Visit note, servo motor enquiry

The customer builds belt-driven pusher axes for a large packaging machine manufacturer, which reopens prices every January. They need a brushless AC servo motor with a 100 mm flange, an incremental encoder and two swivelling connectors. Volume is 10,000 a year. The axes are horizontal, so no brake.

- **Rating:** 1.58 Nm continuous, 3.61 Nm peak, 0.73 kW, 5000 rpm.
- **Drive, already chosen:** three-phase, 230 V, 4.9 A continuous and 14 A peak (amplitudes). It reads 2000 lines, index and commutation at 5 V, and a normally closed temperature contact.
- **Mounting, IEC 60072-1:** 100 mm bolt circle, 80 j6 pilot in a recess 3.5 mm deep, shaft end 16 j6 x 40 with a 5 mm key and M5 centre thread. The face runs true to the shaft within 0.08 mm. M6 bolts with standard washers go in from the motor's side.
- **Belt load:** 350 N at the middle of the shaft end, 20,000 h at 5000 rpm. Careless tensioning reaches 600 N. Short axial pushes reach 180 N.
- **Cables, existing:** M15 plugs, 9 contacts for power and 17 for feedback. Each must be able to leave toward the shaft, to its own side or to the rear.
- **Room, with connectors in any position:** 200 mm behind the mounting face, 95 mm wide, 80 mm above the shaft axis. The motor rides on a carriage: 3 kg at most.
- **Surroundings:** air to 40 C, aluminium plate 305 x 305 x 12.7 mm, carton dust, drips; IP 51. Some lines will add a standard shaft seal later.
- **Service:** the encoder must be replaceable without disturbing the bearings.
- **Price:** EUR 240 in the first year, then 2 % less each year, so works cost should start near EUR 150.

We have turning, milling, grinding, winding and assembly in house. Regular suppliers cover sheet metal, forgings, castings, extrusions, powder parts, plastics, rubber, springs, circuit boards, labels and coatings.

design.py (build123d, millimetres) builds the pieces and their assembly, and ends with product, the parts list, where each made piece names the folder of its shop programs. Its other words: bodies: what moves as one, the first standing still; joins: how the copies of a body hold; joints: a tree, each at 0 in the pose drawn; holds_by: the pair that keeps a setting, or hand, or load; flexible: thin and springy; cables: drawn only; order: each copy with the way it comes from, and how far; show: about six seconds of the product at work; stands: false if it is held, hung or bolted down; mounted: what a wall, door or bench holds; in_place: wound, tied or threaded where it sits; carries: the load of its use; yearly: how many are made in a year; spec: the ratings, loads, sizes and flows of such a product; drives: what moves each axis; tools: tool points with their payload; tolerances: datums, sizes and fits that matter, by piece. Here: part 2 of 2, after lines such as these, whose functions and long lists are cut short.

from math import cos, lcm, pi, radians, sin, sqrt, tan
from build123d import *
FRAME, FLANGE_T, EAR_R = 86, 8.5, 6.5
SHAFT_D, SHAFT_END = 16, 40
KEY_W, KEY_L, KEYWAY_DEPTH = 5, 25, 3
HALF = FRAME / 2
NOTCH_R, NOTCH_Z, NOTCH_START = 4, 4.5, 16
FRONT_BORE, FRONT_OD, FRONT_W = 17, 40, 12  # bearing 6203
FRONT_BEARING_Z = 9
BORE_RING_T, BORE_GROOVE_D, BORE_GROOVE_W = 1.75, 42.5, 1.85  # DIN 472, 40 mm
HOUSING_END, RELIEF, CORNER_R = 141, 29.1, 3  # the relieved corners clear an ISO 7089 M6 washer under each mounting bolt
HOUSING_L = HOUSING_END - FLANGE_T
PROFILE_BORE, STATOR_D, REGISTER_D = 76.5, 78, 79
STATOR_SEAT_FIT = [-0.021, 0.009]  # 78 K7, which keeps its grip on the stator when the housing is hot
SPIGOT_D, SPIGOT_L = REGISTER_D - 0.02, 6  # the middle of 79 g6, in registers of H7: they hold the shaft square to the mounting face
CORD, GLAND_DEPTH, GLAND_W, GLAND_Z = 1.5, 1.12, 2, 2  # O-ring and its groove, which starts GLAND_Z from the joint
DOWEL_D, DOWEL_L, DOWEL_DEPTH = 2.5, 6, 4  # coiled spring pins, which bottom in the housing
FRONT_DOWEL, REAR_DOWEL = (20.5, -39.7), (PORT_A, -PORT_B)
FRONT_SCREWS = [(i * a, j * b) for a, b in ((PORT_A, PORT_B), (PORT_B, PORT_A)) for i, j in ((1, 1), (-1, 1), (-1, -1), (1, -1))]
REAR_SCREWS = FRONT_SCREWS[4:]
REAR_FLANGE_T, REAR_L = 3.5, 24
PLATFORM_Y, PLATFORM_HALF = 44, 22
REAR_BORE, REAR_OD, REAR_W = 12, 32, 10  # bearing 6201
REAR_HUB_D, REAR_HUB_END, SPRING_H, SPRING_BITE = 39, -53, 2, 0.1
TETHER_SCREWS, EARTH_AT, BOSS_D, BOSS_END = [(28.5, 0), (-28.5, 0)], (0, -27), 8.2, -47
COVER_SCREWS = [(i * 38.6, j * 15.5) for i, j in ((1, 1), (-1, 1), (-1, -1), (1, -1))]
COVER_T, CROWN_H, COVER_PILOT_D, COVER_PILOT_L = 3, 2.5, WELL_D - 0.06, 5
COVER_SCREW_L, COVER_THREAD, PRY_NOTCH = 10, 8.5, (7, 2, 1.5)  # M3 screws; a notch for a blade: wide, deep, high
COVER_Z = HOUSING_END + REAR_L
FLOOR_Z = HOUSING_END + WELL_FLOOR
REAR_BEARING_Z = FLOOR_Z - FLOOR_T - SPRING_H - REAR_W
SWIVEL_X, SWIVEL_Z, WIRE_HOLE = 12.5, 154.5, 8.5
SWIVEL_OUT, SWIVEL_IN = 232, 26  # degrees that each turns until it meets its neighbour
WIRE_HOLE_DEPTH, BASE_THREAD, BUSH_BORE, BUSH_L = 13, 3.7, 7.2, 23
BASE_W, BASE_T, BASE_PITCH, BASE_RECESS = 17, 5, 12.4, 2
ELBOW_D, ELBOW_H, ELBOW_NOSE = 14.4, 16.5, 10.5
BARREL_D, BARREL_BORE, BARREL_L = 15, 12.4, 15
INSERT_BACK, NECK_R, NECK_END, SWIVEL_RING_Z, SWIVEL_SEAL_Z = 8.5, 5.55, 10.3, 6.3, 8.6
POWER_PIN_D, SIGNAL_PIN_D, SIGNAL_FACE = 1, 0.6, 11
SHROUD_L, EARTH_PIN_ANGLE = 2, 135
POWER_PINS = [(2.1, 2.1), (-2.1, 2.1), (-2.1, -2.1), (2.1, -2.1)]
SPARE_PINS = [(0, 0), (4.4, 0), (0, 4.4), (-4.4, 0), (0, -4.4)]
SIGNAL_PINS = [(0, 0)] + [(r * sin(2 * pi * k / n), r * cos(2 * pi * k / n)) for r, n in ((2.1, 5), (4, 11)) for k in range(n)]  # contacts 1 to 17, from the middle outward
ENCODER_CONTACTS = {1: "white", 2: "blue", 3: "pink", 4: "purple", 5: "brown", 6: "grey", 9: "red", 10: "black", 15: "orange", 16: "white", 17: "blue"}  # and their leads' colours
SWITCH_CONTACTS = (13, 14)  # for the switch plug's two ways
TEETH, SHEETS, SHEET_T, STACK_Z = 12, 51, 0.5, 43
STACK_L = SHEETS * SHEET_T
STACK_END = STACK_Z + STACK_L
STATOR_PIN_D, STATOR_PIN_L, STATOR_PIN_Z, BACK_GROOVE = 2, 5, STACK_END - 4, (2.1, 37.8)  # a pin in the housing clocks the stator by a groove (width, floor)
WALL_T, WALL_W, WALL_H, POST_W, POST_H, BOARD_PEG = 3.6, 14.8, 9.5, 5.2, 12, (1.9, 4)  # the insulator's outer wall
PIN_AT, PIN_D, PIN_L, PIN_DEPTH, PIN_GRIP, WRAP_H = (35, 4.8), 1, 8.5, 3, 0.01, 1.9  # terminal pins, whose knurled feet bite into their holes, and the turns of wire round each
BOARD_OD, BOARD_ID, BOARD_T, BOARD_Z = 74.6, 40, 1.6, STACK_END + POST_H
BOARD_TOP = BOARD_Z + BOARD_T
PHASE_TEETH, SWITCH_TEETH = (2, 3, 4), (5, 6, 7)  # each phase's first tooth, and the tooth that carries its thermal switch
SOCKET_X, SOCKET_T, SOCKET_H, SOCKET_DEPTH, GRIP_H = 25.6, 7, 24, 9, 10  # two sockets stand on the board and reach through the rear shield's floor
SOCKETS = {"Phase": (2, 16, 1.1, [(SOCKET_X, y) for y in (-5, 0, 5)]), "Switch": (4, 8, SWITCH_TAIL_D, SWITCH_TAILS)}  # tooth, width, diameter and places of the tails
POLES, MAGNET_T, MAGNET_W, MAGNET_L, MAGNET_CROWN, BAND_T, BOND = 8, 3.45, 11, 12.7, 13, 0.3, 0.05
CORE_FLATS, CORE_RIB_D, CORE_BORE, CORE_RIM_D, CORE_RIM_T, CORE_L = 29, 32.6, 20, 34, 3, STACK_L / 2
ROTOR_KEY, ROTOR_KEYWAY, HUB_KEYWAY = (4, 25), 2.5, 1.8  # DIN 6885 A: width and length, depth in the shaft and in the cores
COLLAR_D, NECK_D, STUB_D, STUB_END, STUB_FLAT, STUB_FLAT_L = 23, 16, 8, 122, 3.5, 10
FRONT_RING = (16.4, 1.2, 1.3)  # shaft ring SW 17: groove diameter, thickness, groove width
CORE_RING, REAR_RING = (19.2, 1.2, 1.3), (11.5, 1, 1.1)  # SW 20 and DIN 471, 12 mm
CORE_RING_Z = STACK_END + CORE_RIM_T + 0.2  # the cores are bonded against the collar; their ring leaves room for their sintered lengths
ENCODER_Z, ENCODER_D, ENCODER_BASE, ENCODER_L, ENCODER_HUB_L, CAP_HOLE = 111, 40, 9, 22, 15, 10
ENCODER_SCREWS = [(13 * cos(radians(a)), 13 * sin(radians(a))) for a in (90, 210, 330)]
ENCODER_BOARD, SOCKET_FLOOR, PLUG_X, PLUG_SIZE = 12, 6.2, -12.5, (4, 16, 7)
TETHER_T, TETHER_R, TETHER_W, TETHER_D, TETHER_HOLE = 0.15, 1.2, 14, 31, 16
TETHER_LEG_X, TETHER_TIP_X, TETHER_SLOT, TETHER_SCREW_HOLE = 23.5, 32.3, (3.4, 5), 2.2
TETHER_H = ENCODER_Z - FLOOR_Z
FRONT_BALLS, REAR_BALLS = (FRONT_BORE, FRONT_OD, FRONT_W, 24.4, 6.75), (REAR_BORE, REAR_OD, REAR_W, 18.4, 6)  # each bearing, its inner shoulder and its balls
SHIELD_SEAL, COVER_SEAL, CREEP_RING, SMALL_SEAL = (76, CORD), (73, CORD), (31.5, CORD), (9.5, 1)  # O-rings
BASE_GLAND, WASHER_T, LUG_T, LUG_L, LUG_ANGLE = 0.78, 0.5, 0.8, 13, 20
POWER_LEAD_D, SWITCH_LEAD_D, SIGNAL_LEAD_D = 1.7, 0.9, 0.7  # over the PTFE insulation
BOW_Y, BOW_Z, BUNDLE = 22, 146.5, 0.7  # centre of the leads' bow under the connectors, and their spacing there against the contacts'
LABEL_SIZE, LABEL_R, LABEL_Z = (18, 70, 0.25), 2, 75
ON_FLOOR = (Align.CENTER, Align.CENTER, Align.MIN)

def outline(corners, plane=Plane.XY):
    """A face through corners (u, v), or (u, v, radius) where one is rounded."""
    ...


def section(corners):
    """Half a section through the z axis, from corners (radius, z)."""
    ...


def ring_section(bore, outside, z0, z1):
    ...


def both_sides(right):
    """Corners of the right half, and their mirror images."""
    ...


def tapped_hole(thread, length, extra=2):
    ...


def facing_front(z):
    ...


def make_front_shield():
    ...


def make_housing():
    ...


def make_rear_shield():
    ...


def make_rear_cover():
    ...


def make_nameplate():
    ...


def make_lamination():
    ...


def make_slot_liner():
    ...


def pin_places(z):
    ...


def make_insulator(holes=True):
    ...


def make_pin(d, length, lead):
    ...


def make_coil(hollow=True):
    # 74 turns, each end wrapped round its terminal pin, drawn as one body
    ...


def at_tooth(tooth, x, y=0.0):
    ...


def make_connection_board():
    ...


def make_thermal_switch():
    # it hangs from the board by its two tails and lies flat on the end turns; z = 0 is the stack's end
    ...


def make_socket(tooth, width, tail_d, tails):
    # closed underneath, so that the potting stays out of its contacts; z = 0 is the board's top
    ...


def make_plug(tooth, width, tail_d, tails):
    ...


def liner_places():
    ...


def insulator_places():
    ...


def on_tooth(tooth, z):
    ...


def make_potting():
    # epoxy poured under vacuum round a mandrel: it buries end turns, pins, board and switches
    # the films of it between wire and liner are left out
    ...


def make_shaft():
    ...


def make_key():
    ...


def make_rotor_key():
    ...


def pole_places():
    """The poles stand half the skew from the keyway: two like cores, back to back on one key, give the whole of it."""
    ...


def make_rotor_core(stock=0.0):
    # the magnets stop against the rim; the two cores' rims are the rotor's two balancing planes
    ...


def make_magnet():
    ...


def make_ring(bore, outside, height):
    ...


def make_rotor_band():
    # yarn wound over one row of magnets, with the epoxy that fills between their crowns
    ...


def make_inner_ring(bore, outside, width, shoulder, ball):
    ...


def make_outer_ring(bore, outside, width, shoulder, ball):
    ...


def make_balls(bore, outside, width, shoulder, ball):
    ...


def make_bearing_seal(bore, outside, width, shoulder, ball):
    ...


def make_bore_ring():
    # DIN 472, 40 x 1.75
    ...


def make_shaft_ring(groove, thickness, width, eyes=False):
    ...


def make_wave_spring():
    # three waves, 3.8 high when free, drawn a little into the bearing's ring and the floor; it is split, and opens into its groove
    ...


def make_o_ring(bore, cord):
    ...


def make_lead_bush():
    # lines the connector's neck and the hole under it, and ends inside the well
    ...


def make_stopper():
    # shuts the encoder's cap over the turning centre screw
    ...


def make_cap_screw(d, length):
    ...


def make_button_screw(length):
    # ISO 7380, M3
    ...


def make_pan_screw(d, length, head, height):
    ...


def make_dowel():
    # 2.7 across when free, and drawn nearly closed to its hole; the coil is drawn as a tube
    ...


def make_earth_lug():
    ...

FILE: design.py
# ---------------------------------------------------------------- encoder

def make_encoder_base():
    # the tether lies on a raised face, so that its wings flex both ways
    r = ENCODER_D / 2
    with BuildPart() as base:
        revolve(section([(6.05, 0), (TETHER_D / 2, 0), (TETHER_D / 2, 1), (r, 1), (r, ENCODER_BASE), (r - 1, ENCODER_BASE), (r - 1, ENCODER_BOARD), (r - 2.5, ENCODER_BOARD), (r - 2.5, ENCODER_BASE - 1), (6.05, ENCODER_BASE - 1)]), Axis.Z)
        with Locations(ENCODER_SCREWS):
            add(tapped_hole(2, 5, 1), mode=Mode.SUBTRACT)
    return base.part


def make_encoder_hub():
    # hollow shaft with the 2000-line disc; the index lies at the flat in its bore
    floor, disc = STUB_END - ENCODER_Z + 1, ENCODER_BASE + 0.5
    with BuildPart() as hub:
        revolve(section([(STUB_D / 2 + 0.4, -1), (6, -1), (6, disc), (16, disc), (16, disc + 0.8), (6, disc + 0.8), (6, ENCODER_HUB_L), (2.15, ENCODER_HUB_L), (2.15, floor), (STUB_D / 2, floor), (STUB_D / 2, -0.6)]), Axis.Z)
        with Locations((STUB_FLAT + 0.01, 0, floor)):
            Box(1, STUB_D / 2, STUB_FLAT_L, align=(Align.MIN, Align.CENTER, Align.MAX))
    return hub.part


def make_encoder_board():
    # ring board with the light sensor, line drivers and the keyed socket
    with BuildPart() as board:
        revolve(ring_section(14, ENCODER_D - 2.2, 0, 1.2), Axis.Z)
        with Locations((PLUG_X, 0, 1.2)):
            Box(PLUG_SIZE[0] + 1.6, PLUG_SIZE[1] + 1.6, 9, align=ON_FLOOR)
        with Locations((PLUG_X, 0, SOCKET_FLOOR)):
            Box(*PLUG_SIZE, align=ON_FLOOR, mode=Mode.SUBTRACT)
            Box(PLUG_SIZE[0], 3, PLUG_SIZE[2], align=(Align.MIN, Align.CENTER, Align.MIN), mode=Mode.SUBTRACT)
        with Locations((0, 0, 1.2)), PolarLocations(12.5, 3, -70, 210):
            Box(5, 8, 1.5, align=ON_FLOOR)
    return board.part


def make_encoder_cap():
    r = ENCODER_D / 2
    with BuildPart() as cap:
        revolve(section([(r - 1, ENCODER_BASE), (r, ENCODER_BASE), (r, ENCODER_L, 1.8), (CAP_HOLE / 2, ENCODER_L), (CAP_HOLE / 2, ENCODER_L - 1), (r - 1, ENCODER_L - 1, 0.8)]), Axis.Z)
        with Locations((PLUG_X, 0, ENCODER_L)):
            Box(PLUG_SIZE[0] + 2, PLUG_SIZE[1] + 2, 4, mode=Mode.SUBTRACT)
    return cap.part


def make_encoder_plug():
    with BuildPart() as plug:
        Box(*PLUG_SIZE, align=ON_FLOOR)
        Box(PLUG_SIZE[0] / 2 + 0.7, 2.8, PLUG_SIZE[2], align=(Align.MIN, Align.CENTER, Align.MIN))
    return plug.part


def make_tether():
    # stiff in torsion; along the axis it gives 0.7 mm either way for 16 N, at 730 MPa; z = 0 lies against the encoder
    # it has 0.56 to take up at worst: both shields, housing and shaft 0.05 each between turned faces, the bearing 0.18, its own height 0.1, heat 0.08
    t, r, x = TETHER_T, TETHER_R, TETHER_LEG_X
    half = [(x, -t, r), (x, -TETHER_H, r + t), (TETHER_TIP_X, -TETHER_H), (TETHER_TIP_X, t - TETHER_H), (x + t, t - TETHER_H, r), (x + t, 0, r + t)]
    with BuildPart() as tether:
        extrude(section(both_sides(half)), amount=TETHER_W / 2, both=True)
        with BuildSketch():
            Circle(TETHER_D / 2)
        extrude(amount=-t)
        Hole(TETHER_HOLE / 2)
        with Locations(ENCODER_SCREWS):
            Hole(TETHER_SCREW_HOLE / 2)
        with BuildSketch(Plane.XY.offset(-TETHER_H)):
            with Locations(TETHER_SCREWS):
                SlotCenterToCenter(TETHER_SLOT[1], TETHER_SLOT[0], rotation=90)
        extrude(amount=t, mode=Mode.SUBTRACT)
    return tether.part


# ---------------------------------------------------------------- connectors: z is the swivel's axis, the mouth faces -y

def make_connector_base():
    with BuildPart() as base:
        with BuildSketch():
            RectangleRounded(BASE_W, BASE_W, 2.3)
        extrude(amount=BASE_T)
        revolve(section([(0, 0), (NECK_R, 0), (NECK_R, NECK_END - 0.5), (NECK_R - 0.4, NECK_END), (0, NECK_END)]), Axis.Z)
        # grooves for the snap ring and the two O-rings
        revolve(ring_section(2 * NECK_R - 1.2, BASE_W, SWIVEL_RING_Z - 0.05, SWIVEL_RING_Z + 0.65), Axis.Z, mode=Mode.SUBTRACT)
        revolve(ring_section(2 * NECK_R - 1.5, BASE_W, SWIVEL_SEAL_Z - 0.7, SWIVEL_SEAL_Z + 0.7), Axis.Z, mode=Mode.SUBTRACT)
        revolve(ring_section(9.4, 12.2, 0, BASE_GLAND), Axis.Z, mode=Mode.SUBTRACT)
        with Locations((0, 0, NECK_END)):
            CounterSinkHole(WIRE_HOLE / 2, WIRE_HOLE / 2 + 0.4)
        with Locations((0, 0, BASE_T)), GridLocations(BASE_PITCH, BASE_PITCH, 2, 2):
            CounterBoreHole(1.1, 2.4, BASE_RECESS)
    return base.part


def mouthward(start=0.0):
    """The barrel's frame in the elbow: z runs toward the mouth."""
    return Plane.XZ.offset(start).shift_origin((0, -start, ELBOW_H))


def make_elbow():
    r, bore, foot = ELBOW_D / 2, NECK_R + 0.05, BASE_T + 0.05
    with BuildPart() as elbow:
        # two tubes that meet in a mitre
        with BuildSketch(Plane.XY.offset(foot)):
            Circle(r)
        sweep(path=Wire.make_polygon([(0, 0, foot), (0, 0, ELBOW_H), (0, -ELBOW_NOSE, ELBOW_H)], close=False), transition=Transition.RIGHT)
        revolve(section([(r - 0.5, foot), (r + 1, foot), (r + 1, BASE_T + 3.7), (r - 0.5, BASE_T + 2.2)]), Axis.Z, mode=Mode.SUBTRACT)
        revolve(section([(0, foot), (bore + 0.3, foot), (bore, foot + 0.4), (bore, ELBOW_H), (0, ELBOW_H)]), Axis.Z, mode=Mode.SUBTRACT)
        revolve(ring_section(2 * NECK_R, 2 * bore + 0.7, SWIVEL_RING_Z - 0.05, SWIVEL_RING_Z + 0.65), Axis.Z, mode=Mode.SUBTRACT)
        with Locations(mouthward(-2.5)):
            Cylinder(5.3, ELBOW_NOSE + 2.5, align=ON_FLOOR, mode=Mode.SUBTRACT)
    return elbow.part


def make_barrel():
    # M15 x 1 thread with three flats for the quarter-turn lock
    r, bore = BARREL_D / 2, BARREL_BORE / 2
    with BuildPart() as barrel:
        revolve(section([(5.3, 0), (r + 0.3, 0, 0.4), (r + 0.3, 2.2, 0.4), (r - 0.6, 2.2), (r - 0.6, 3.4), (r, 4), (r, 9.5), (r - 0.7, 10.2), (r - 0.7, BARREL_L, 0.3), (bore, BARREL_L), (bore, 3), (5.3, 3)]), Axis.Z)
        with Locations((0, 0, 3)), PolarLocations(r + 0.4, 3, 30):
            Box(2, BARREL_D, BARREL_L, align=ON_FLOOR, mode=Mode.SUBTRACT)
    return barrel.part


def insert_section(face, shroud=0.0):
    back = INSERT_BACK - ELBOW_NOSE - shroud
    return section([(0, back), (5.3, back), (5.3, 3), (BARREL_BORE / 2, 3), (BARREL_BORE / 2, face), (0, face)])


def make_power_insert():
    # shrouds each pin up to the mouth, and each crimp behind
    back = INSERT_BACK - ELBOW_NOSE
    with BuildPart() as insert:
        revolve(insert_section(BARREL_L + 0.4, SHROUD_L), Axis.Z)
        for places, d in ((POWER_PINS, POWER_PIN_D), (SPARE_PINS, SIGNAL_PIN_D)):
            with Locations([(*at, BARREL_L + 0.4) for at in places]):
                CounterBoreHole(d / 2, d / 2 + 0.55, 7)
        with BuildSketch(Plane.XY.offset(back)):
            for places, d in ((POWER_PINS, POWER_PIN_D), (SPARE_PINS, SIGNAL_PIN_D)):
                with Locations(places):
                    Circle(d)
            with PolarLocations(4.2, 1, EARTH_PIN_ANGLE):
                Circle(2.4)  # room for the earth spring
        extrude(amount=-SHROUD_L, mode=Mode.SUBTRACT)
    return insert.part


def make_earth_spring():
    # bonds the earth contact to the shell, however it is turned; its leaf is drawn a little into the shell's bare bore
    pin, shell = sqrt(2) * POWER_PINS[0][0], 5.45
    with BuildPart() as spring:
        with BuildSketch():
            with PolarLocations(0, 1, EARTH_PIN_ANGLE):
                SlotArc(Edge.make_circle(shell - 0.15, start_angle=-18, end_angle=18), 0.3)
                add(outline([(pin, -0.15), (shell - 0.3, -1.4), (shell - 0.4, -1.05), (pin, 0.2)]))
            with Locations(POWER_PINS[1]):
                Circle(POWER_PIN_D / 2 + 0.55)
                Circle(POWER_PIN_D / 2 + 0.25, mode=Mode.SUBTRACT)
        extrude(amount=-1)
    return spring.part


def make_feedback_insert():
    # set back, so that its pins stand free; the green ring round its face seals the plug
    with BuildPart() as insert:
        revolve(insert_section(SIGNAL_FACE), Axis.Z)
        revolve(ring_section(BARREL_BORE - 1.7, BARREL_D, SIGNAL_FACE - 2, SIGNAL_FACE), Axis.Z, mode=Mode.SUBTRACT)
        with Locations(SIGNAL_PINS):
            Hole(SIGNAL_PIN_D / 2)
    return insert.part


def make_contact(d):
    back = INSERT_BACK - ELBOW_NOSE
    with BuildPart() as contact:
        revolve(section([(0, back - 1), (d / 2 + 0.25, back - 1), (d / 2 + 0.25, back), (d / 2, back), (d / 2, BARREL_L - 1.5), (d / 4, BARREL_L - 1), (0, BARREL_L - 1)]), Axis.Z)
    return contact.part


# ---------------------------------------------------------------- assembly

MOTOR = Plane((0, 0, HALF), x_dir=(-1, 0, 0), z_dir=(0, 1, 0)).location
SWIVELS = [Pos(side * SWIVEL_X, SWIVEL_Z, HALF + PLATFORM_Y) for side in (-1, 1)]  # power, feedback
MOUTHS = [swivel * mouthward(ELBOW_NOSE).location for swivel in SWIVELS]
SEGMENTS = [MOTOR * Pos(0, 0, STACK_Z) * Rot(Z=k * 360 / TEETH) for k in range(TEETH)]
ROWS = [MOTOR * Pos(0, 0, STACK_Z), MOTOR * facing_front(STACK_END)]  # the two cores, back to back
SOCKET_Z = ENCODER_Z + ENCODER_BOARD + SOCKET_FLOOR
GLAND_MIDDLE = GLAND_Z + GLAND_W / 2


def world(x, y, z):
    """A place given in the motor's own axes."""
    return [-x, z, HALF + y]


def at(z, x=0.0, y=0.0):
    return MOTOR * Pos(x, y, z)


def from_front(z, x=0.0, y=0.0):
    return MOTOR * Pos(x, y) * facing_front(z)


if __name__ == "__main__":
    lamination, liner, insulator, coil, magnet = make_lamination(), make_slot_liner(), make_insulator(), make_coil(), make_magnet()
    m3x12, m2x6, dowel, shield_seal = make_cap_screw(3, 12), make_cap_screw(2, 6), make_dowel(), make_o_ring(*SHIELD_SEAL)
    front_seal, rear_seal = make_bearing_seal(*FRONT_BALLS), make_bearing_seal(*REAR_BALLS)
    swivel_ring = make_shaft_ring(2 * NECK_R - 0.6, 0.6, 0.65)
    base, elbow, barrel, small_seal = make_connector_base(), make_elbow(), make_barrel(), make_o_ring(*SMALL_SEAL)
    power_pin, signal_pin, washer = make_contact(POWER_PIN_D), make_contact(SIGNAL_PIN_D), make_ring(3.2, 7, WASHER_T)
    rear_screw, cover_screw, tether_screw, case_screw = make_button_screw(12), make_button_screw(COVER_SCREW_L), make_cap_screw(3, 8), make_pan_screw(2, 4, 4, 1.6)
    core, band, terminal, switch, bush = make_rotor_core(), make_rotor_band(), make_pin(PIN_D, PIN_L, 0.3), make_thermal_switch(), make_lead_bush()
    assembly = Compound(children=[
        at(FLANGE_T) * make_housing(),  # Housing-1
        at(0) * make_front_shield(),  # Front shield-1
        at(HOUSING_END) * make_rear_shield(),  # Rear shield-1
        at(COVER_Z) * make_rear_cover(),  # Rear cover-1
        at(LABEL_Z, HALF) * Plane.YZ.location * make_nameplate(),  # Nameplate-1
        *[from_front(NOTCH_Z, *p) * m3x12 for p in FRONT_SCREWS],  # Front screw
        *[at(HOUSING_END + REAR_FLANGE_T, *p) * rear_screw for p in REAR_SCREWS],  # Rear screw
        *[at(COVER_Z + COVER_T, *p) * cover_screw for p in COVER_SCREWS],  # Cover screw
        from_front(FLANGE_T + DOWEL_DEPTH, *FRONT_DOWEL) * dowel,  # Dowel-1
        at(HOUSING_END - DOWEL_DEPTH, *REAR_DOWEL) * dowel,  # Dowel-2
        at(STATOR_PIN_Z, HALF - STATOR_PIN_L) * Plane.YZ.location * make_pin(STATOR_PIN_D, STATOR_PIN_L, 0.2),  # Stator pin-1
        *[at(z) * shield_seal for z in (FLANGE_T + GLAND_MIDDLE, HOUSING_END - GLAND_MIDDLE)],  # Shield seal
        at(COVER_Z - GLAND_MIDDLE) * make_o_ring(*COVER_SEAL),  # Cover seal-1
        *[s * Pos(0, 0, k * SHEET_T) * lamination for s in SEGMENTS for k in range(SHEETS)],  # Lamination
        *[s * place * liner for s in SEGMENTS for place in liner_places()],  # Slot liner
        *[s * place * insulator for s in SEGMENTS for place in insulator_places()],  # Tooth insulator
        *[s * coil for s in SEGMENTS],  # Coil
        *[s * Pos(p) * terminal for s in SEGMENTS for p in pin_places(STACK_L + WALL_H - PIN_DEPTH)],  # Terminal pin
        at(BOARD_Z) * make_connection_board(),  # Connection board-1
        *[MOTOR * on_tooth(k, STACK_END) * switch for k in SWITCH_TEETH],  # Thermal switch
        MOTOR * on_tooth(SOCKETS["Phase"][0], BOARD_TOP) * make_socket(*SOCKETS["Phase"]),  # Phase socket-1
        MOTOR * on_tooth(SOCKETS["Switch"][0], BOARD_TOP) * make_socket(*SOCKETS["Switch"]),  # Switch socket-1
        MOTOR * on_tooth(SOCKETS["Phase"][0], BOARD_TOP + SOCKET_H) * make_plug(*SOCKETS["Phase"]),  # Phase plug-1
        MOTOR * on_tooth(SOCKETS["Switch"][0], BOARD_TOP + SOCKET_H) * make_plug(*SOCKETS["Switch"]),  # Switch plug-1
        at(STACK_Z) * make_potting(),  # Potting-1
        at(0) * make_shaft(),  # Shaft-1
        at(-SHAFT_END, SHAFT_D / 2 - KEYWAY_DEPTH) * make_key(),  # Key-1
        at(STACK_Z + CORE_L, CORE_BORE / 2 - ROTOR_KEYWAY) * make_rotor_key(),  # Rotor key-1
        *[row * core for row in ROWS],  # Rotor core
        *[row * pole * magnet for row in ROWS for pole in pole_places()],  # Magnet
        *[row * band for row in ROWS],  # Rotor band
        at(CORE_RING_Z) * make_shaft_ring(*CORE_RING[:2], 1.75),  # Core ring-1
        at(FRONT_BEARING_Z) * make_inner_ring(*FRONT_BALLS),  # Front bearing inner ring-1
        at(FRONT_BEARING_Z) * make_outer_ring(*FRONT_BALLS),  # Front bearing outer ring-1
        at(FRONT_BEARING_Z) * make_balls(*FRONT_BALLS),  # Front bearing balls-1
        *[at(FRONT_BEARING_Z + z) * front_seal for z in (0.3, FRONT_W - 1)],  # Front bearing seal
        at(REAR_BEARING_Z) * make_inner_ring(*REAR_BALLS),  # Rear bearing inner ring-1
        at(REAR_BEARING_Z) * make_outer_ring(*REAR_BALLS),  # Rear bearing outer ring-1
        at(REAR_BEARING_Z) * make_balls(*REAR_BALLS),  # Rear bearing balls-1
        *[at(REAR_BEARING_Z + z) * rear_seal for z in (0.3, REAR_W - 1)],  # Rear bearing seal
        at(FRONT_BEARING_Z - BORE_RING_T) * Rot(Z=45) * make_bore_ring(),  # Bore ring-1
        at(FRONT_BEARING_Z - FRONT_RING[1]) * Rot(Z=-120) * make_shaft_ring(*FRONT_RING[:2], 1.75),  # Front shaft ring-1
        at(REAR_BEARING_Z + REAR_W) * make_shaft_ring(*REAR_RING[:2], 1.8, True),  # Rear shaft ring-1
        at(REAR_BEARING_Z + REAR_W - SPRING_BITE) * make_wave_spring(),  # Wave spring-1
        at(REAR_BEARING_Z + REAR_W / 2) * make_o_ring(*CREEP_RING),  # Creep ring-1
        at(FLOOR_Z, *EARTH_AT) * Rot(Z=LUG_ANGLE) * make_earth_lug(),  # Earth lug-1
        at(FLOOR_Z + LUG_T, *EARTH_AT) * make_ring(4.3, 9, WASHER_T),  # Earth washer-1
        at(FLOOR_Z + LUG_T + WASHER_T, *EARTH_AT) * make_cap_screw(4, 8),  # Earth screw-1
        at(ENCODER_Z) * make_encoder_base(),  # Encoder base-1
        at(ENCODER_Z) * make_encoder_hub(),  # Encoder hub-1
        at(ENCODER_Z + ENCODER_BOARD) * make_encoder_board(),  # Encoder board-1
        at(ENCODER_Z) * make_encoder_cap(),  # Encoder cap-1
        at(SOCKET_Z, PLUG_X) * make_encoder_plug(),  # Encoder plug-1
        at(ENCODER_Z + ENCODER_HUB_L) * make_cap_screw(4, 12),  # Centre screw-1
        at(ENCODER_Z + ENCODER_L) * make_stopper(),  # Encoder stopper-1
        at(ENCODER_Z) * make_tether(),  # Tether-1
        *[from_front(ENCODER_Z - TETHER_T, *p) * case_screw for p in ENCODER_SCREWS],  # Encoder screw
        *[at(FLOOR_Z + TETHER_T, *p) * washer for p in TETHER_SCREWS],  # Tether washer
        *[at(FLOOR_Z + TETHER_T + WASHER_T, *p) * tether_screw for p in TETHER_SCREWS],  # Tether screw
        *[s * base for s in SWIVELS],  # Connector base
        *[s * Pos(0, 0, BASE_GLAND / 2) * small_seal for s in SWIVELS],  # Base seal
        *[s * Pos(0, 0, SWIVEL_SEAL_Z) * small_seal for s in SWIVELS],  # Swivel seal
        *[s * Pos(0, 0, SWIVEL_RING_Z) * swivel_ring for s in SWIVELS],  # Swivel ring
        *[s * Pos(0, 0, BASE_T - BASE_RECESS) * p * m2x6 for s in SWIVELS for p in GridLocations(BASE_PITCH, BASE_PITCH, 2, 2)],  # Connector screw
        *[s * Pos(0, 0, NECK_END) * bush for s in SWIVELS],  # Lead bush
        SWIVELS[0] * elbow,  # Power elbow-1
        MOUTHS[0] * barrel,  # Power barrel-1
        MOUTHS[0] * make_power_insert(),  # Power insert-1
        *[MOUTHS[0] * Pos(*p) * power_pin for p in POWER_PINS],  # Power contact
        *[MOUTHS[0] * Pos(*p) * signal_pin for p in SPARE_PINS],  # Spare contact
        MOUTHS[0] * Pos(0, 0, INSERT_BACK - ELBOW_NOSE) * make_earth_spring(),  # Earth spring-1
        SWIVELS[1] * elbow,  # Feedback elbow-1
        MOUTHS[1] * barrel,  # Feedback barrel-1
        MOUTHS[1] * make_feedback_insert(),  # Feedback insert-1
        MOUTHS[1] * Pos(0, 0, SIGNAL_FACE - 2) * make_ring(BARREL_BORE - 2, BARREL_BORE, 2.6),  # Feedback seal-1
        *[MOUTHS[1] * Pos(*p) * signal_pin for p in SIGNAL_PINS],  # Signal contact
    ])


def copies(name, last, first=1):
    return [f"{name}-{k}" for k in range(first, last + 1)]


def bought(name, finish, **more):
    return {"bought": name, "finish": finish, **more}


FRONT, BACK, UP = [0, -1, 0], [0, 1, 0], [0, 0, 1]
ENCODER = "hollow-shaft incremental encoder, 2000 lines with commutation, 5 V"
RECEPTACLES = {"Power": "M15 angled swivel receptacle, 9 contacts, 630 V 14 A", "Feedback": "M15 angled swivel receptacle, 17 contacts, 63 V 3 A"}
PLUGS = {"Phase": ("3 ways, 5 mm pitch, 600 V 16 A", 3.5), "Switch": ("2 ways, 3 mm pitch, 250 V 3 A", 1.6)}  # rating and grams
SEGMENT_SHEETS = [copies("Lamination", SHEETS * (k + 1), SHEETS * k + 1) for k in range(TEETH)]
ROW_MAGNETS = [copies("Magnet", POLES * (k + 1), POLES * k + 1) for k in range(len(ROWS))]
SWITCHES, STATOR_SOCKETS = copies("Thermal switch", len(SWITCH_TEETH)), [f"{kind} socket-1" for kind in SOCKETS]
POWER_HEAD = ["Power elbow-1", "Power barrel-1", "Power insert-1", *copies("Power contact", 4), *copies("Spare contact", 5), "Earth spring-1"]
FEEDBACK_HEAD = ["Feedback elbow-1", "Feedback barrel-1", "Feedback insert-1", "Feedback seal-1", *copies("Signal contact", 17)]
BEARINGS = {"Front": "ball bearing 6203-2RS C3, 17 x 40 x 12", "Rear": "ball bearing 6201-2RS C3, 12 x 32 x 10"}
FRONT_BEARING, REAR_BEARING = ([f"{end} bearing {part}" for part in ("inner ring-1", "outer ring-1", "balls-1", "seal-1", "seal-2")] for end in BEARINGS)


def put(names, way=None, travel=0):
    step = {"put": [names] if isinstance(names, str) else names}
    return {**step, "from": way, "travel": travel} if way else step


def way_of(tooth, x, y):
    dx, dy = at_tooth(tooth, x, y)
    return [-dx, 0, dy]


def segment_steps(k):
    first, *rest = SEGMENT_SHEETS[k]
    return [put(first), *[put(sheet, BACK, 5) for sheet in rest],
            put(f"Slot liner-{2 * k + 1}", way_of(k, 0, 1), 15), put(f"Slot liner-{2 * k + 2}", way_of(k, 0, -1), 15),
            put(f"Tooth insulator-{2 * k + 1}", FRONT, 10), put(f"Tooth insulator-{2 * k + 2}", BACK, 10),
            put(copies("Terminal pin", 2 * k + 2, 2 * k + 1), BACK, 10), {"put": [f"Coil-{k + 1}"], "in_place": "wound"}]


def row_steps(k, way):
    return [put(f"Rotor core-{k + 1}"), put(ROW_MAGNETS[k], way, 15), {"put": [f"Rotor band-{k + 1}"], "in_place": "wound"}]


def in_swivel(head, contact):
    """Where a wire rises through the swivel: x and z in the motor's axes."""
    side = 1 if head == "power connector" else -1
    return side * SWIVEL_X - BUNDLE * contact[0], SWIVEL_Z + BUNDLE * contact[1]


def into_connector(head, contact):
    """The last of a wire's way: up from the well through the bush, and forward to its contact."""
    (x, z), bend, axis = in_swivel(head, contact), INSERT_BACK - 1, PLATFORM_Y + ELBOW_H
    tail = world(in_swivel(head, (0, 0))[0] - contact[0], axis + contact[1], SWIVEL_Z - bend)
    return [["frame", world(x, BOW_Y, z), UP], ["frame", world(x, axis - bend - 1, z), UP], [head, tail, FRONT]]


def stator_lead(d, finish, kind, way, head, contact):
    """From a plug past the encoder's rim, and round a bow with 15 mm of slack for unplugging and for turning the connector."""
    tooth, _, _, tails = SOCKETS[kind]
    plug, top, (x, z) = at_tooth(tooth, SOCKET_X, tails[way][1]), BOARD_TOP + SOCKET_H + GRIP_H, in_swivel(head, contact)
    points = [world(*plug, top), world(*plug, top + GRIP_H), world(x, BOW_Y - (z - BOW_Z), BOW_Z)]
    return {"d": d, "finish": finish, "through": [["frame", p, BACK] for p in points] + into_connector(head, contact)}


def earth_lead():
    """The longest lead, so that it is the last to pull taut."""
    along, way = [cos(radians(LUG_ANGLE)), sin(radians(LUG_ANGLE))], ("power connector", POWER_PINS[1])
    lug = [world(EARTH_AT[0] + reach * along[0], EARTH_AT[1] + reach * along[1], FLOOR_Z + 1.7) for reach in (LUG_L - 4, LUG_L + 1)]
    x, z = in_swivel(*way)
    points = [["frame", p, [-along[0], 0, along[1]]] for p in lug] + [["frame", world(22, -19, ENCODER_Z + 5), BACK], ["frame", world(x, -19, BOW_Z), BACK], ["frame", world(x, z - BOW_Z - 19, z), UP]]
    return {"d": POWER_LEAD_D, "finish": "green plastic", "through": points + into_connector(*way)}


def encoder_leads():
    """Eleven wires from the plug: A, B and index in pairs, 5 V and common, three commutation tracks."""
    leads = sorted(((SIGNAL_PINS[number - 1], colour) for number, colour in ENCODER_CONTACTS.items()), key=lambda lead: -lead[0][1])
    return [{"d": SIGNAL_LEAD_D, "finish": f"{colour} plastic",
             "through": [["frame", world(PLUG_X + (-1) ** k, 1.3 * (k - 5), SOCKET_Z + PLUG_SIZE[2]), BACK], *into_connector("feedback connector", contact)]}
            for k, (contact, colour) in enumerate(leads)]


def spigot_fit(joint, way):
    """The spigot's two lands, on either side of its O-ring."""
    return {"features": [{"at": [0, SPIGOT_D / 2, joint + way * z], "size": "js6"} for z in (GLAND_Z / 2, (GLAND_Z + GLAND_W + SPIGOT_L) / 2)]}


product = {
    "name": "Brushless AC servo motor, 100 mm flange, 0.73 kW",
    "yearly": 10000,
    "pieces": {
        "Housing": {"folder": "housing", "material": "aluminium 6063-T6", "finish": "#2b2622 paint"},
        "Front shield": {"folder": "front_shield", "material": "aluminium A380", "finish": "aluminium"},
        "Rear shield": {"folder": "rear_shield", "material": "aluminium A380", "finish": "#2b2622 paint"},
        "Rear cover": {"folder": "rear_cover", "material": "aluminium A380", "finish": "#2b2622 paint"},
        "Nameplate": {"folder": "nameplate", "material": "PET", "finish": "light grey plastic"},
        "Lamination": {"folder": "lamination", "material": "electrical steel M400-50A", "finish": "steel"},
        "Slot liner": {"folder": "slot_liner", "material": "PPSU", "finish": "#eee6cf plastic"},
        "Tooth insulator": {"folder": "tooth_insulator", "material": "PBT-GF30 V0", "finish": "black plastic"},
        "Connection board": {"folder": "connection_board", "material": "FR4", "finish": "green plastic"},
        "Shaft": {"folder": "shaft", "material": "alloy steel 42CrMo4", "finish": "steel"},
        "Rotor core": {"folder": "rotor_core", "material": "sintered steel", "finish": "steel"},
        "Tether": {"folder": "tether", "material": "stainless spring steel 301", "finish": "stainless steel", "flexible": True},
        "Coil": bought("enamelled copper wire 0.63 mm, grade 2, class H, 74 turns, 0.36 ohm", "copper", material="copper", grams=18.4),
        "Terminal pin": bought(f"tinned coil former pin {PIN_D} x {PIN_L} with a knurled foot", "tin", material="phosphor bronze", grams=0.06),
        "Thermal switch": bought("bimetal thermal switch, normally closed, 130 C, 250 V 2 A, body and tails double sleeved for reinforced insulation, 4 kV", "white plastic", grams=1),
        **{f"{kind} socket": bought(f"sealed board socket, keyed, {rating}", "#eeeadf plastic", material="PA6-GF30", grams=grams) for kind, (rating, grams) in PLUGS.items()},
        **{f"{kind} plug": bought(f"keyed crimp plug with latch, {rating}", "#eeeadf plastic", material="PA6-GF30", grams=grams) for kind, (rating, grams) in PLUGS.items()},
        "Potting": bought("two-part epoxy potting resin, heat conducting, class H", "#b8782a plastic", material="epoxy", grams=129),
        "Magnet": bought(f"NdFeB loaf magnet N42UH, R{MAGNET_CROWN} x {MAGNET_T} x {MAGNET_W} x {MAGNET_L}, nickel plated", "nickel", grams=3.2),
        "Rotor band": bought("aramid yarn wetted with epoxy", "#c9a63c plastic", material="aramid", grams=1.1),
        "Rotor key": bought("parallel key DIN 6885 A {0} x {0} x {1}".format(*ROTOR_KEY), "steel", material="steel C45", grams=3),
        "Key": bought("parallel key DIN 6885 AB 5 x 5 x 25, ground to h6", "steel", material="steel C45", grams=4.8),
        **{f"{end} bearing {part}": bought(name, "steel", material="bearing steel 100Cr6") for end, name in BEARINGS.items() for part in ("inner ring", "outer ring", "balls")},
        **{f"{end} bearing seal": bought(name, "black rubber", material="rubber FKM") for end, name in BEARINGS.items()},
        "Bore ring": bought("circlip DIN 472 40 x 1.75", "blackened steel", material="spring steel", flexible=True),
        "Core ring": bought("circlip SW 20 x 1.2", "blackened steel", material="spring steel", flexible=True),
        "Front shaft ring": bought("circlip SW 17 x 1.2", "blackened steel", material="spring steel", flexible=True),
        "Rear shaft ring": bought("circlip DIN 471 12 x 1", "blackened steel", material="spring steel", flexible=True),
        "Wave spring": bought("split wave spring for a 32 mm bearing, free height 3.8, 90 N at 2", "blackened steel", material="spring steel", flexible=True),
        "Shield seal": bought("ORING %gx%g" % SHIELD_SEAL, "black rubber", material="rubber FKM"),
        "Cover seal": bought("ORING %gx%g" % COVER_SEAL, "black rubber", material="rubber FKM"),
        "Creep ring": bought("ORING %gx%g" % CREEP_RING, "black rubber", material="rubber FKM"),
        # each receptacle is sold whole, with its base, these two seals and its snap ring; they are listed apart
        "Base seal": bought("ORING %gx%g" % SMALL_SEAL, "black rubber", material="rubber FKM"),
        "Swivel seal": bought("ORING %gx%g" % SMALL_SEAL, "black rubber", material="rubber FKM"),
        "Swivel ring": bought("snap ring for a 11 mm neck", "steel", material="spring steel", flexible=True),
        "Lead bush": bought(f"sleeve grommet for a hole of {WIRE_HOLE} mm, {BUSH_L} long", "black rubber", material="silicone"),
        "Encoder stopper": bought(f"blind grommet for a hole of {CAP_HOLE} mm in 1 mm", "black rubber", material="silicone"),
        "Front screw": bought("ISO4762 M3x12 with threadlocker", "zinc steel"),
        "Rear screw": bought("ISO7380 M3x12 with threadlocker", "blackened steel"),
        "Cover screw": bought(f"ISO7380 M3x{COVER_SCREW_L} with threadlocker", "blackened steel"),
        "Connector screw": bought("ISO4762 M2x6 with threadlocker", "zinc steel"),
        "Earth screw": bought("ISO4762 M4x8", "zinc steel"),
        "Earth washer": bought("DIN137 M4", "zinc steel"),
        "Centre screw": bought("ISO4762 M4x12 with threadlocker", "zinc steel"),
        "Encoder screw": bought("ISO7045 M2x4 with threadlocker", "zinc steel"),
        "Tether screw": bought("ISO4762 M3x8 with threadlocker", "zinc steel"),

        "Tether washer": bought("ISO7089 M3", "zinc steel"),
        "Dowel": bought(f"coiled spring pin ISO 8750 {DOWEL_D} x {DOWEL_L}", "steel", material="spring steel", grams=0.15),
        "Stator pin": bought(f"ISO2338 {STATOR_PIN_D}x{STATOR_PIN_L}", "steel"),
        "Earth lug": bought("earth ring terminal DIN 46234 4-1", "tin", material="copper", grams=0.7),
        "Encoder base": bought(ENCODER, "aluminium", grams=45, threads=[{"male": False, "d": 2, "pitch": 0.4, "from": [*p, 0], "to": [*p, 5]} for p in ENCODER_SCREWS]),
        "Encoder hub": bought(ENCODER, "steel", grams=13),
        "Encoder board": bought(ENCODER, "green plastic", grams=5),
        "Encoder cap": bought(ENCODER, "stainless steel", grams=10),
        "Encoder plug": bought("keyed crimp plug, 15 ways, 2 mm pitch", "blue plastic", material="PA6", grams=1),
        "Connector base": bought("swivel flange for M15 angled receptacles", "#2b2622 paint", material="zinc", grams=7),
        **{f"{kind} elbow": bought(name, "#2b2622 paint", material="zinc", grams=10) for kind, name in RECEPTACLES.items()},
        **{f"{kind} barrel": bought(name, "nickel", material="brass C360", grams=6) for kind, name in RECEPTACLES.items()},
        "Power insert": bought(RECEPTACLES["Power"], "#b02a26 plastic", material="PA6", grams=2.5),
        "Power contact": bought(RECEPTACLES["Power"], "gold", material="brass C360", grams=0.15),
        "Spare contact": bought(RECEPTACLES["Power"], "gold", material="brass C360", grams=0.05),
        "Earth spring": bought(RECEPTACLES["Power"], "tin", material="phosphor bronze", grams=0.03, flexible=True),
        "Feedback insert": bought(RECEPTACLES["Feedback"], "#eeeadf plastic", material="PA6", grams=1.8),
        "Feedback seal": bought(RECEPTACLES["Feedback"], "#93a862 rubber", material="rubber FKM", grams=0.1),
        "Signal contact": bought(RECEPTACLES["Feedback"], "gold", material="brass C360", grams=0.05),
    },
    "bodies": {
        "frame": ["Housing-1"],
        # the balls and their cages go round at about 0.4 of the shaft's speed
        "rotor": ["Shaft-1", "Key-1", "Rotor key-1", *copies("Rotor core", 2), *copies("Magnet", 2 * POLES), *copies("Rotor band", 2), "Core ring-1", "Front bearing inner ring-1", "Rear bearing inner ring-1",
                  "Front bearing balls-1", "Rear bearing balls-1", "Front shaft ring-1", "Rear shaft ring-1", "Encoder hub-1", "Centre screw-1"],
        "power connector": POWER_HEAD,
        "feedback connector": FEEDBACK_HEAD,
    },
    "joins": [
        *[[a, b, "glue"] for sheets in SEGMENT_SHEETS for a, b in zip(sheets, sheets[1:])],
        *[[f"Coil-{k // 2 + 1}", f"Tooth insulator-{k + 1}", "tie"] for k in range(2 * TEETH)],
        *[[f"Terminal pin-{k + 1}", other, how] for k in range(2 * TEETH)
          for other, how in ((f"Tooth insulator-{k // 2 * 2 + 2}", "press"), (f"Coil-{k // 2 + 1}", "solder"), ("Connection board-1", "solder"))],
        *[[name, "Connection board-1", "solder"] for name in SWITCHES + STATOR_SOCKETS],
        *[["Potting-1", other, "glue"] for other in ["Housing-1", *SWITCHES, *STATOR_SOCKETS, "Connection board-1", *copies("Coil", TEETH), *(sheets[0] for sheets in SEGMENT_SHEETS)]],
        *[[magnet, f"{other}-{k}", "glue"] for k, row in enumerate(ROW_MAGNETS, 1) for magnet in row for other in ("Rotor core", "Rotor band")],
        # toughened retaining compound for 180 C takes the play out of the keyed cores, and keeps the locating bearing on its shoulder and from creeping
        *[[core, "Shaft-1", "glue"] for core in copies("Rotor core", 2)], ["Front bearing outer ring-1", "Front shield-1", "glue"],
        *[[name, "Shaft-1", "press"] for name in ("Key-1", "Front bearing inner ring-1", "Rear bearing inner ring-1")],
        *[[f"Lead bush-{k}", f"Connector base-{k}", "press"] for k in (1, 2)],
        *[[dowel, "Housing-1", "press"] for dowel in [*copies("Dowel", 2), "Stator pin-1"]],
        ["Nameplate-1", "Housing-1", "glue"],
        # each plug is held by its contacts and a latch
        ["Encoder plug-1", "Encoder board-1", "press"], *[[f"{kind} plug-1", f"{kind} socket-1", "press"] for kind in SOCKETS],
    ],
    "joints": [
        {"name": "shaft", "type": "hinge", "on": "frame", "moves": "rotor", "at": world(0, 0, FRONT_BEARING_Z + FRONT_W / 2), "axis": FRONT},
        # each receptacle is rated for 180 degrees either way; here its neighbour ends its range, sooner inward and later outward
        {"name": "power swivel", "type": "hinge", "on": "frame", "moves": "power connector", "at": world(SWIVEL_X, PLATFORM_Y + 8, SWIVEL_Z), "axis": UP,
         "range": [-SWIVEL_OUT, SWIVEL_IN], "holds_by": ["Swivel seal-1", "Power elbow-1"]},
        {"name": "feedback swivel", "type": "hinge", "on": "frame", "moves": "feedback connector", "at": world(-SWIVEL_X, PLATFORM_Y + 8, SWIVEL_Z), "axis": UP,
         "range": [-SWIVEL_IN, SWIVEL_OUT], "holds_by": ["Swivel seal-2", "Feedback elbow-1"]},
    ],
    "drives": [{"joint": "shaft", "by": ["Coil-1", "Magnet-1"], "rated": 1.58, "peak": 3.61, "speed": 30000, "brake": False}],
    "tools": [{"on": "Shaft-1", "at": world(0, 0, -SHAFT_END / 2), "payload_kg": 35}],
    # Supply, all from the drive in its cabinet, which also holds the fuses, the overload protection and the stop circuit:
    #   three phases, 230 V class, 4.9 A continuous and 14 A peak: power contacts A, B, C, leads of 0.75 mm2, phase plug and socket, connection board, terminal pins, coils
    #   protective earth: power contact D, lead of 0.75 mm2, lug on the turned floor of the rear shield; the earth spring bonds the receptacle's shell
    #   5 V, 0.2 A: feedback contacts 9 and 10, encoder leads, plug; A, B, index and commutation return on 1 to 6 and 15 to 17
    #   thermal switches, one on each phase, in series: switch socket and plug, feedback contacts 13 and 14, to the drive's fault input; their tracks
    #   lie 6 mm from the phases', and their leads share no hole with them; no brake, no fan
    "cables": [
        stator_lead(POWER_LEAD_D, "brown plastic", "Phase", 0, "power connector", POWER_PINS[2]),
        stator_lead(POWER_LEAD_D, "blue plastic", "Phase", 1, "power connector", POWER_PINS[0]),
        stator_lead(POWER_LEAD_D, "black plastic", "Phase", 2, "power connector", POWER_PINS[3]),
        *[stator_lead(SWITCH_LEAD_D, "white plastic", "Switch", way, "feedback connector", SIGNAL_PINS[number - 1]) for way, number in enumerate(SWITCH_CONTACTS)],
        earth_lead(),
        *encoder_leads(),
    ],
    "order": [
        # the phosphated sheets are glued into stacks, each gauged to its height; after winding, the liners' flaps are closed over the coil
        *[{"group": f"segment {k + 1}", "steps": segment_steps(k)} for k in range(TEETH)],
        {"group": "board", "steps": [put("Connection board-1"), put(SWITCHES, FRONT, 10), put(STATOR_SOCKETS, BACK, 10)]},
        {"group": "stator", "steps": [put("@segment 1"), *[put(f"@segment {k}", BACK, 65) for k in range(2, TEETH + 1)], put("@board", BACK, 15)]},
        {"group": "front row", "steps": row_steps(0, BACK)}, {"group": "rear row", "steps": row_steps(1, FRONT)},
        {"group": "rotor", "steps": [
            put("Shaft-1"), put("Rotor key-1", [-1, 0, 0], 10), put("@front row", BACK, 90), put("@rear row", BACK, 75), put("Core ring-1", BACK, 55),
            put(REAR_BEARING, BACK, 40), put("Rear shaft ring-1", BACK, 30)]},
        {"group": "front end", "steps": [
            put("Front shield-1"), put("Shield seal-1", BACK, 15), put(FRONT_BEARING, FRONT, 28), put("Bore ring-1", FRONT, 15),
            put("@rotor", BACK, 70), put("Front shaft ring-1", FRONT, 55)]},
        {"group": "rear end", "steps": [put("Rear shield-1"), put("Shield seal-2", FRONT, 60), put("Wave spring-1", FRONT, 20), put("Creep ring-1", FRONT, 15)]},  # the O-rings go in greased
        {"group": "encoder", "steps": [
            put(["Encoder base-1", "Encoder hub-1", "Encoder board-1", "Encoder cap-1"]), put("Tether-1", FRONT, 10), put(copies("Encoder screw", 3), FRONT, 15)]},
        {"group": "cover", "steps": [put("Rear cover-1"), put("Cover seal-1", FRONT, 10)]},
        # the stator goes in with the phase socket on the power connector's side, and the groove of its first segment on the pin
        put("Housing-1"), put("Stator pin-1", [-1, 0, 0], 8), put("@stator", BACK, 120), {"put": ["Potting-1"], "in_place": "poured"},
        put("Dowel-1", FRONT, 10), put("Dowel-2", BACK, 10),
        put("@rear end", BACK, 60), put(copies("Rear screw", 4), BACK, 35),
        # against the magnets' pull the rotor runs in between centres, the rear one reaching through the floor of the well
        put("@front end", FRONT, 125), put(copies("Front screw", 8), FRONT, 20),
        # each head comes with its leads crimped and tested; they drop through the bush, and their terminals snap into the plugs at the well's mouth
        put(copies("Base seal", 2), UP, 5), put(copies("Connector base", 2), UP, 5), put(copies("Connector screw", 8), UP, 15),
        put(copies("Swivel ring", 2), UP, 8), put(copies("Swivel seal", 2), UP, 5), put(copies("Lead bush", 2), UP, 25),
        put(POWER_HEAD, UP, 10), put(FEEDBACK_HEAD, UP, 10),
        # the lug is wider than the bush: it is crimped to the earth lead at the well's mouth, and then screwed down
        put("Earth lug-1", BACK, 65), put("Earth washer-1", BACK, 65), put("Earth screw-1", BACK, 70), put(["Phase plug-1", "Switch plug-1"], BACK, 70),
        # pin, keys, pockets and flat fix stator, poles and index to one another within 2 degrees; with the rotor locked by two phases,
        # the encoder is then turned in the tether's slots, 5 degrees either way, until its commutation track switches
        put("@encoder", BACK, 65), put("Centre screw-1", BACK, 55), put(copies("Tether washer", 2), BACK, 65), put(copies("Tether screw", 2), BACK, 70),
        put("Encoder stopper-1", BACK, 40), put("Encoder plug-1", BACK, 40),
        put("@cover", BACK, 10), put(copies("Cover screw", 4), BACK, 15),
        put("Key-1", [-1, 0, 0], 10), put("Nameplate-1", [-1, 0, 0], 5),
    ],
    "show": [
        {"move": {"power swivel": -90, "feedback swivel": 90}, "seconds": 0.7}, {"move": {"power swivel": 0, "feedback swivel": 0}, "seconds": 0.7},
        {"move": {"shaft": 90}, "seconds": 0.5}, {"move": {"shaft": 180}, "seconds": 0.5},
        {"move": {"shaft": 1080}, "seconds": 1.8, "steady": True}, {"move": {"shaft": 0}, "seconds": 1.8},
    ],
    "tolerances": {
        "Housing": {"general": "ISO 2768-mK", "datums": [[HALF - 1, 0, HOUSING_L], [0, REGISTER_D / 2, HOUSING_L - GLAND_MIDDLE]],
                    "features": [{"at": [0, REGISTER_D / 2, GLAND_MIDDLE], "size": "H7", "position": 0.04}, {"at": [0, REGISTER_D / 2, HOUSING_L - GLAND_MIDDLE], "size": "H7"},
                                 {"at": [0, STATOR_D / 2, STACK_Z + STACK_L / 2 - FLANGE_T], "size": STATOR_SEAT_FIT}]},
        "Front shield": spigot_fit(FLANGE_T, 1), "Rear shield": spigot_fit(0, -1),
    },
    "stands": False,
    "mounted": ["Front shield-1"],
    "carries": [{"on": ["Shaft-1"], "newtons": 350}],
    "spec": {
        "grams": 2700, "volts": 230, "watts": 730, "ip": 51, "size": [FRAME, 210, 111],
        "mates": [["Front shield-1", "PCD 100"], ["Shaft-1", "M5"]],
        "loads": [{"on": "Shaft-1", "newtons": 600, "way": [0, 0, -1], "at": world(0, 0, -SHAFT_END / 2)},
                  {"on": "Shaft-1", "newtons": 180, "way": BACK, "at": world(0, 0, -SHAFT_END)}, {"joint": "shaft", "newton_metres": 3.61}],
    },
}
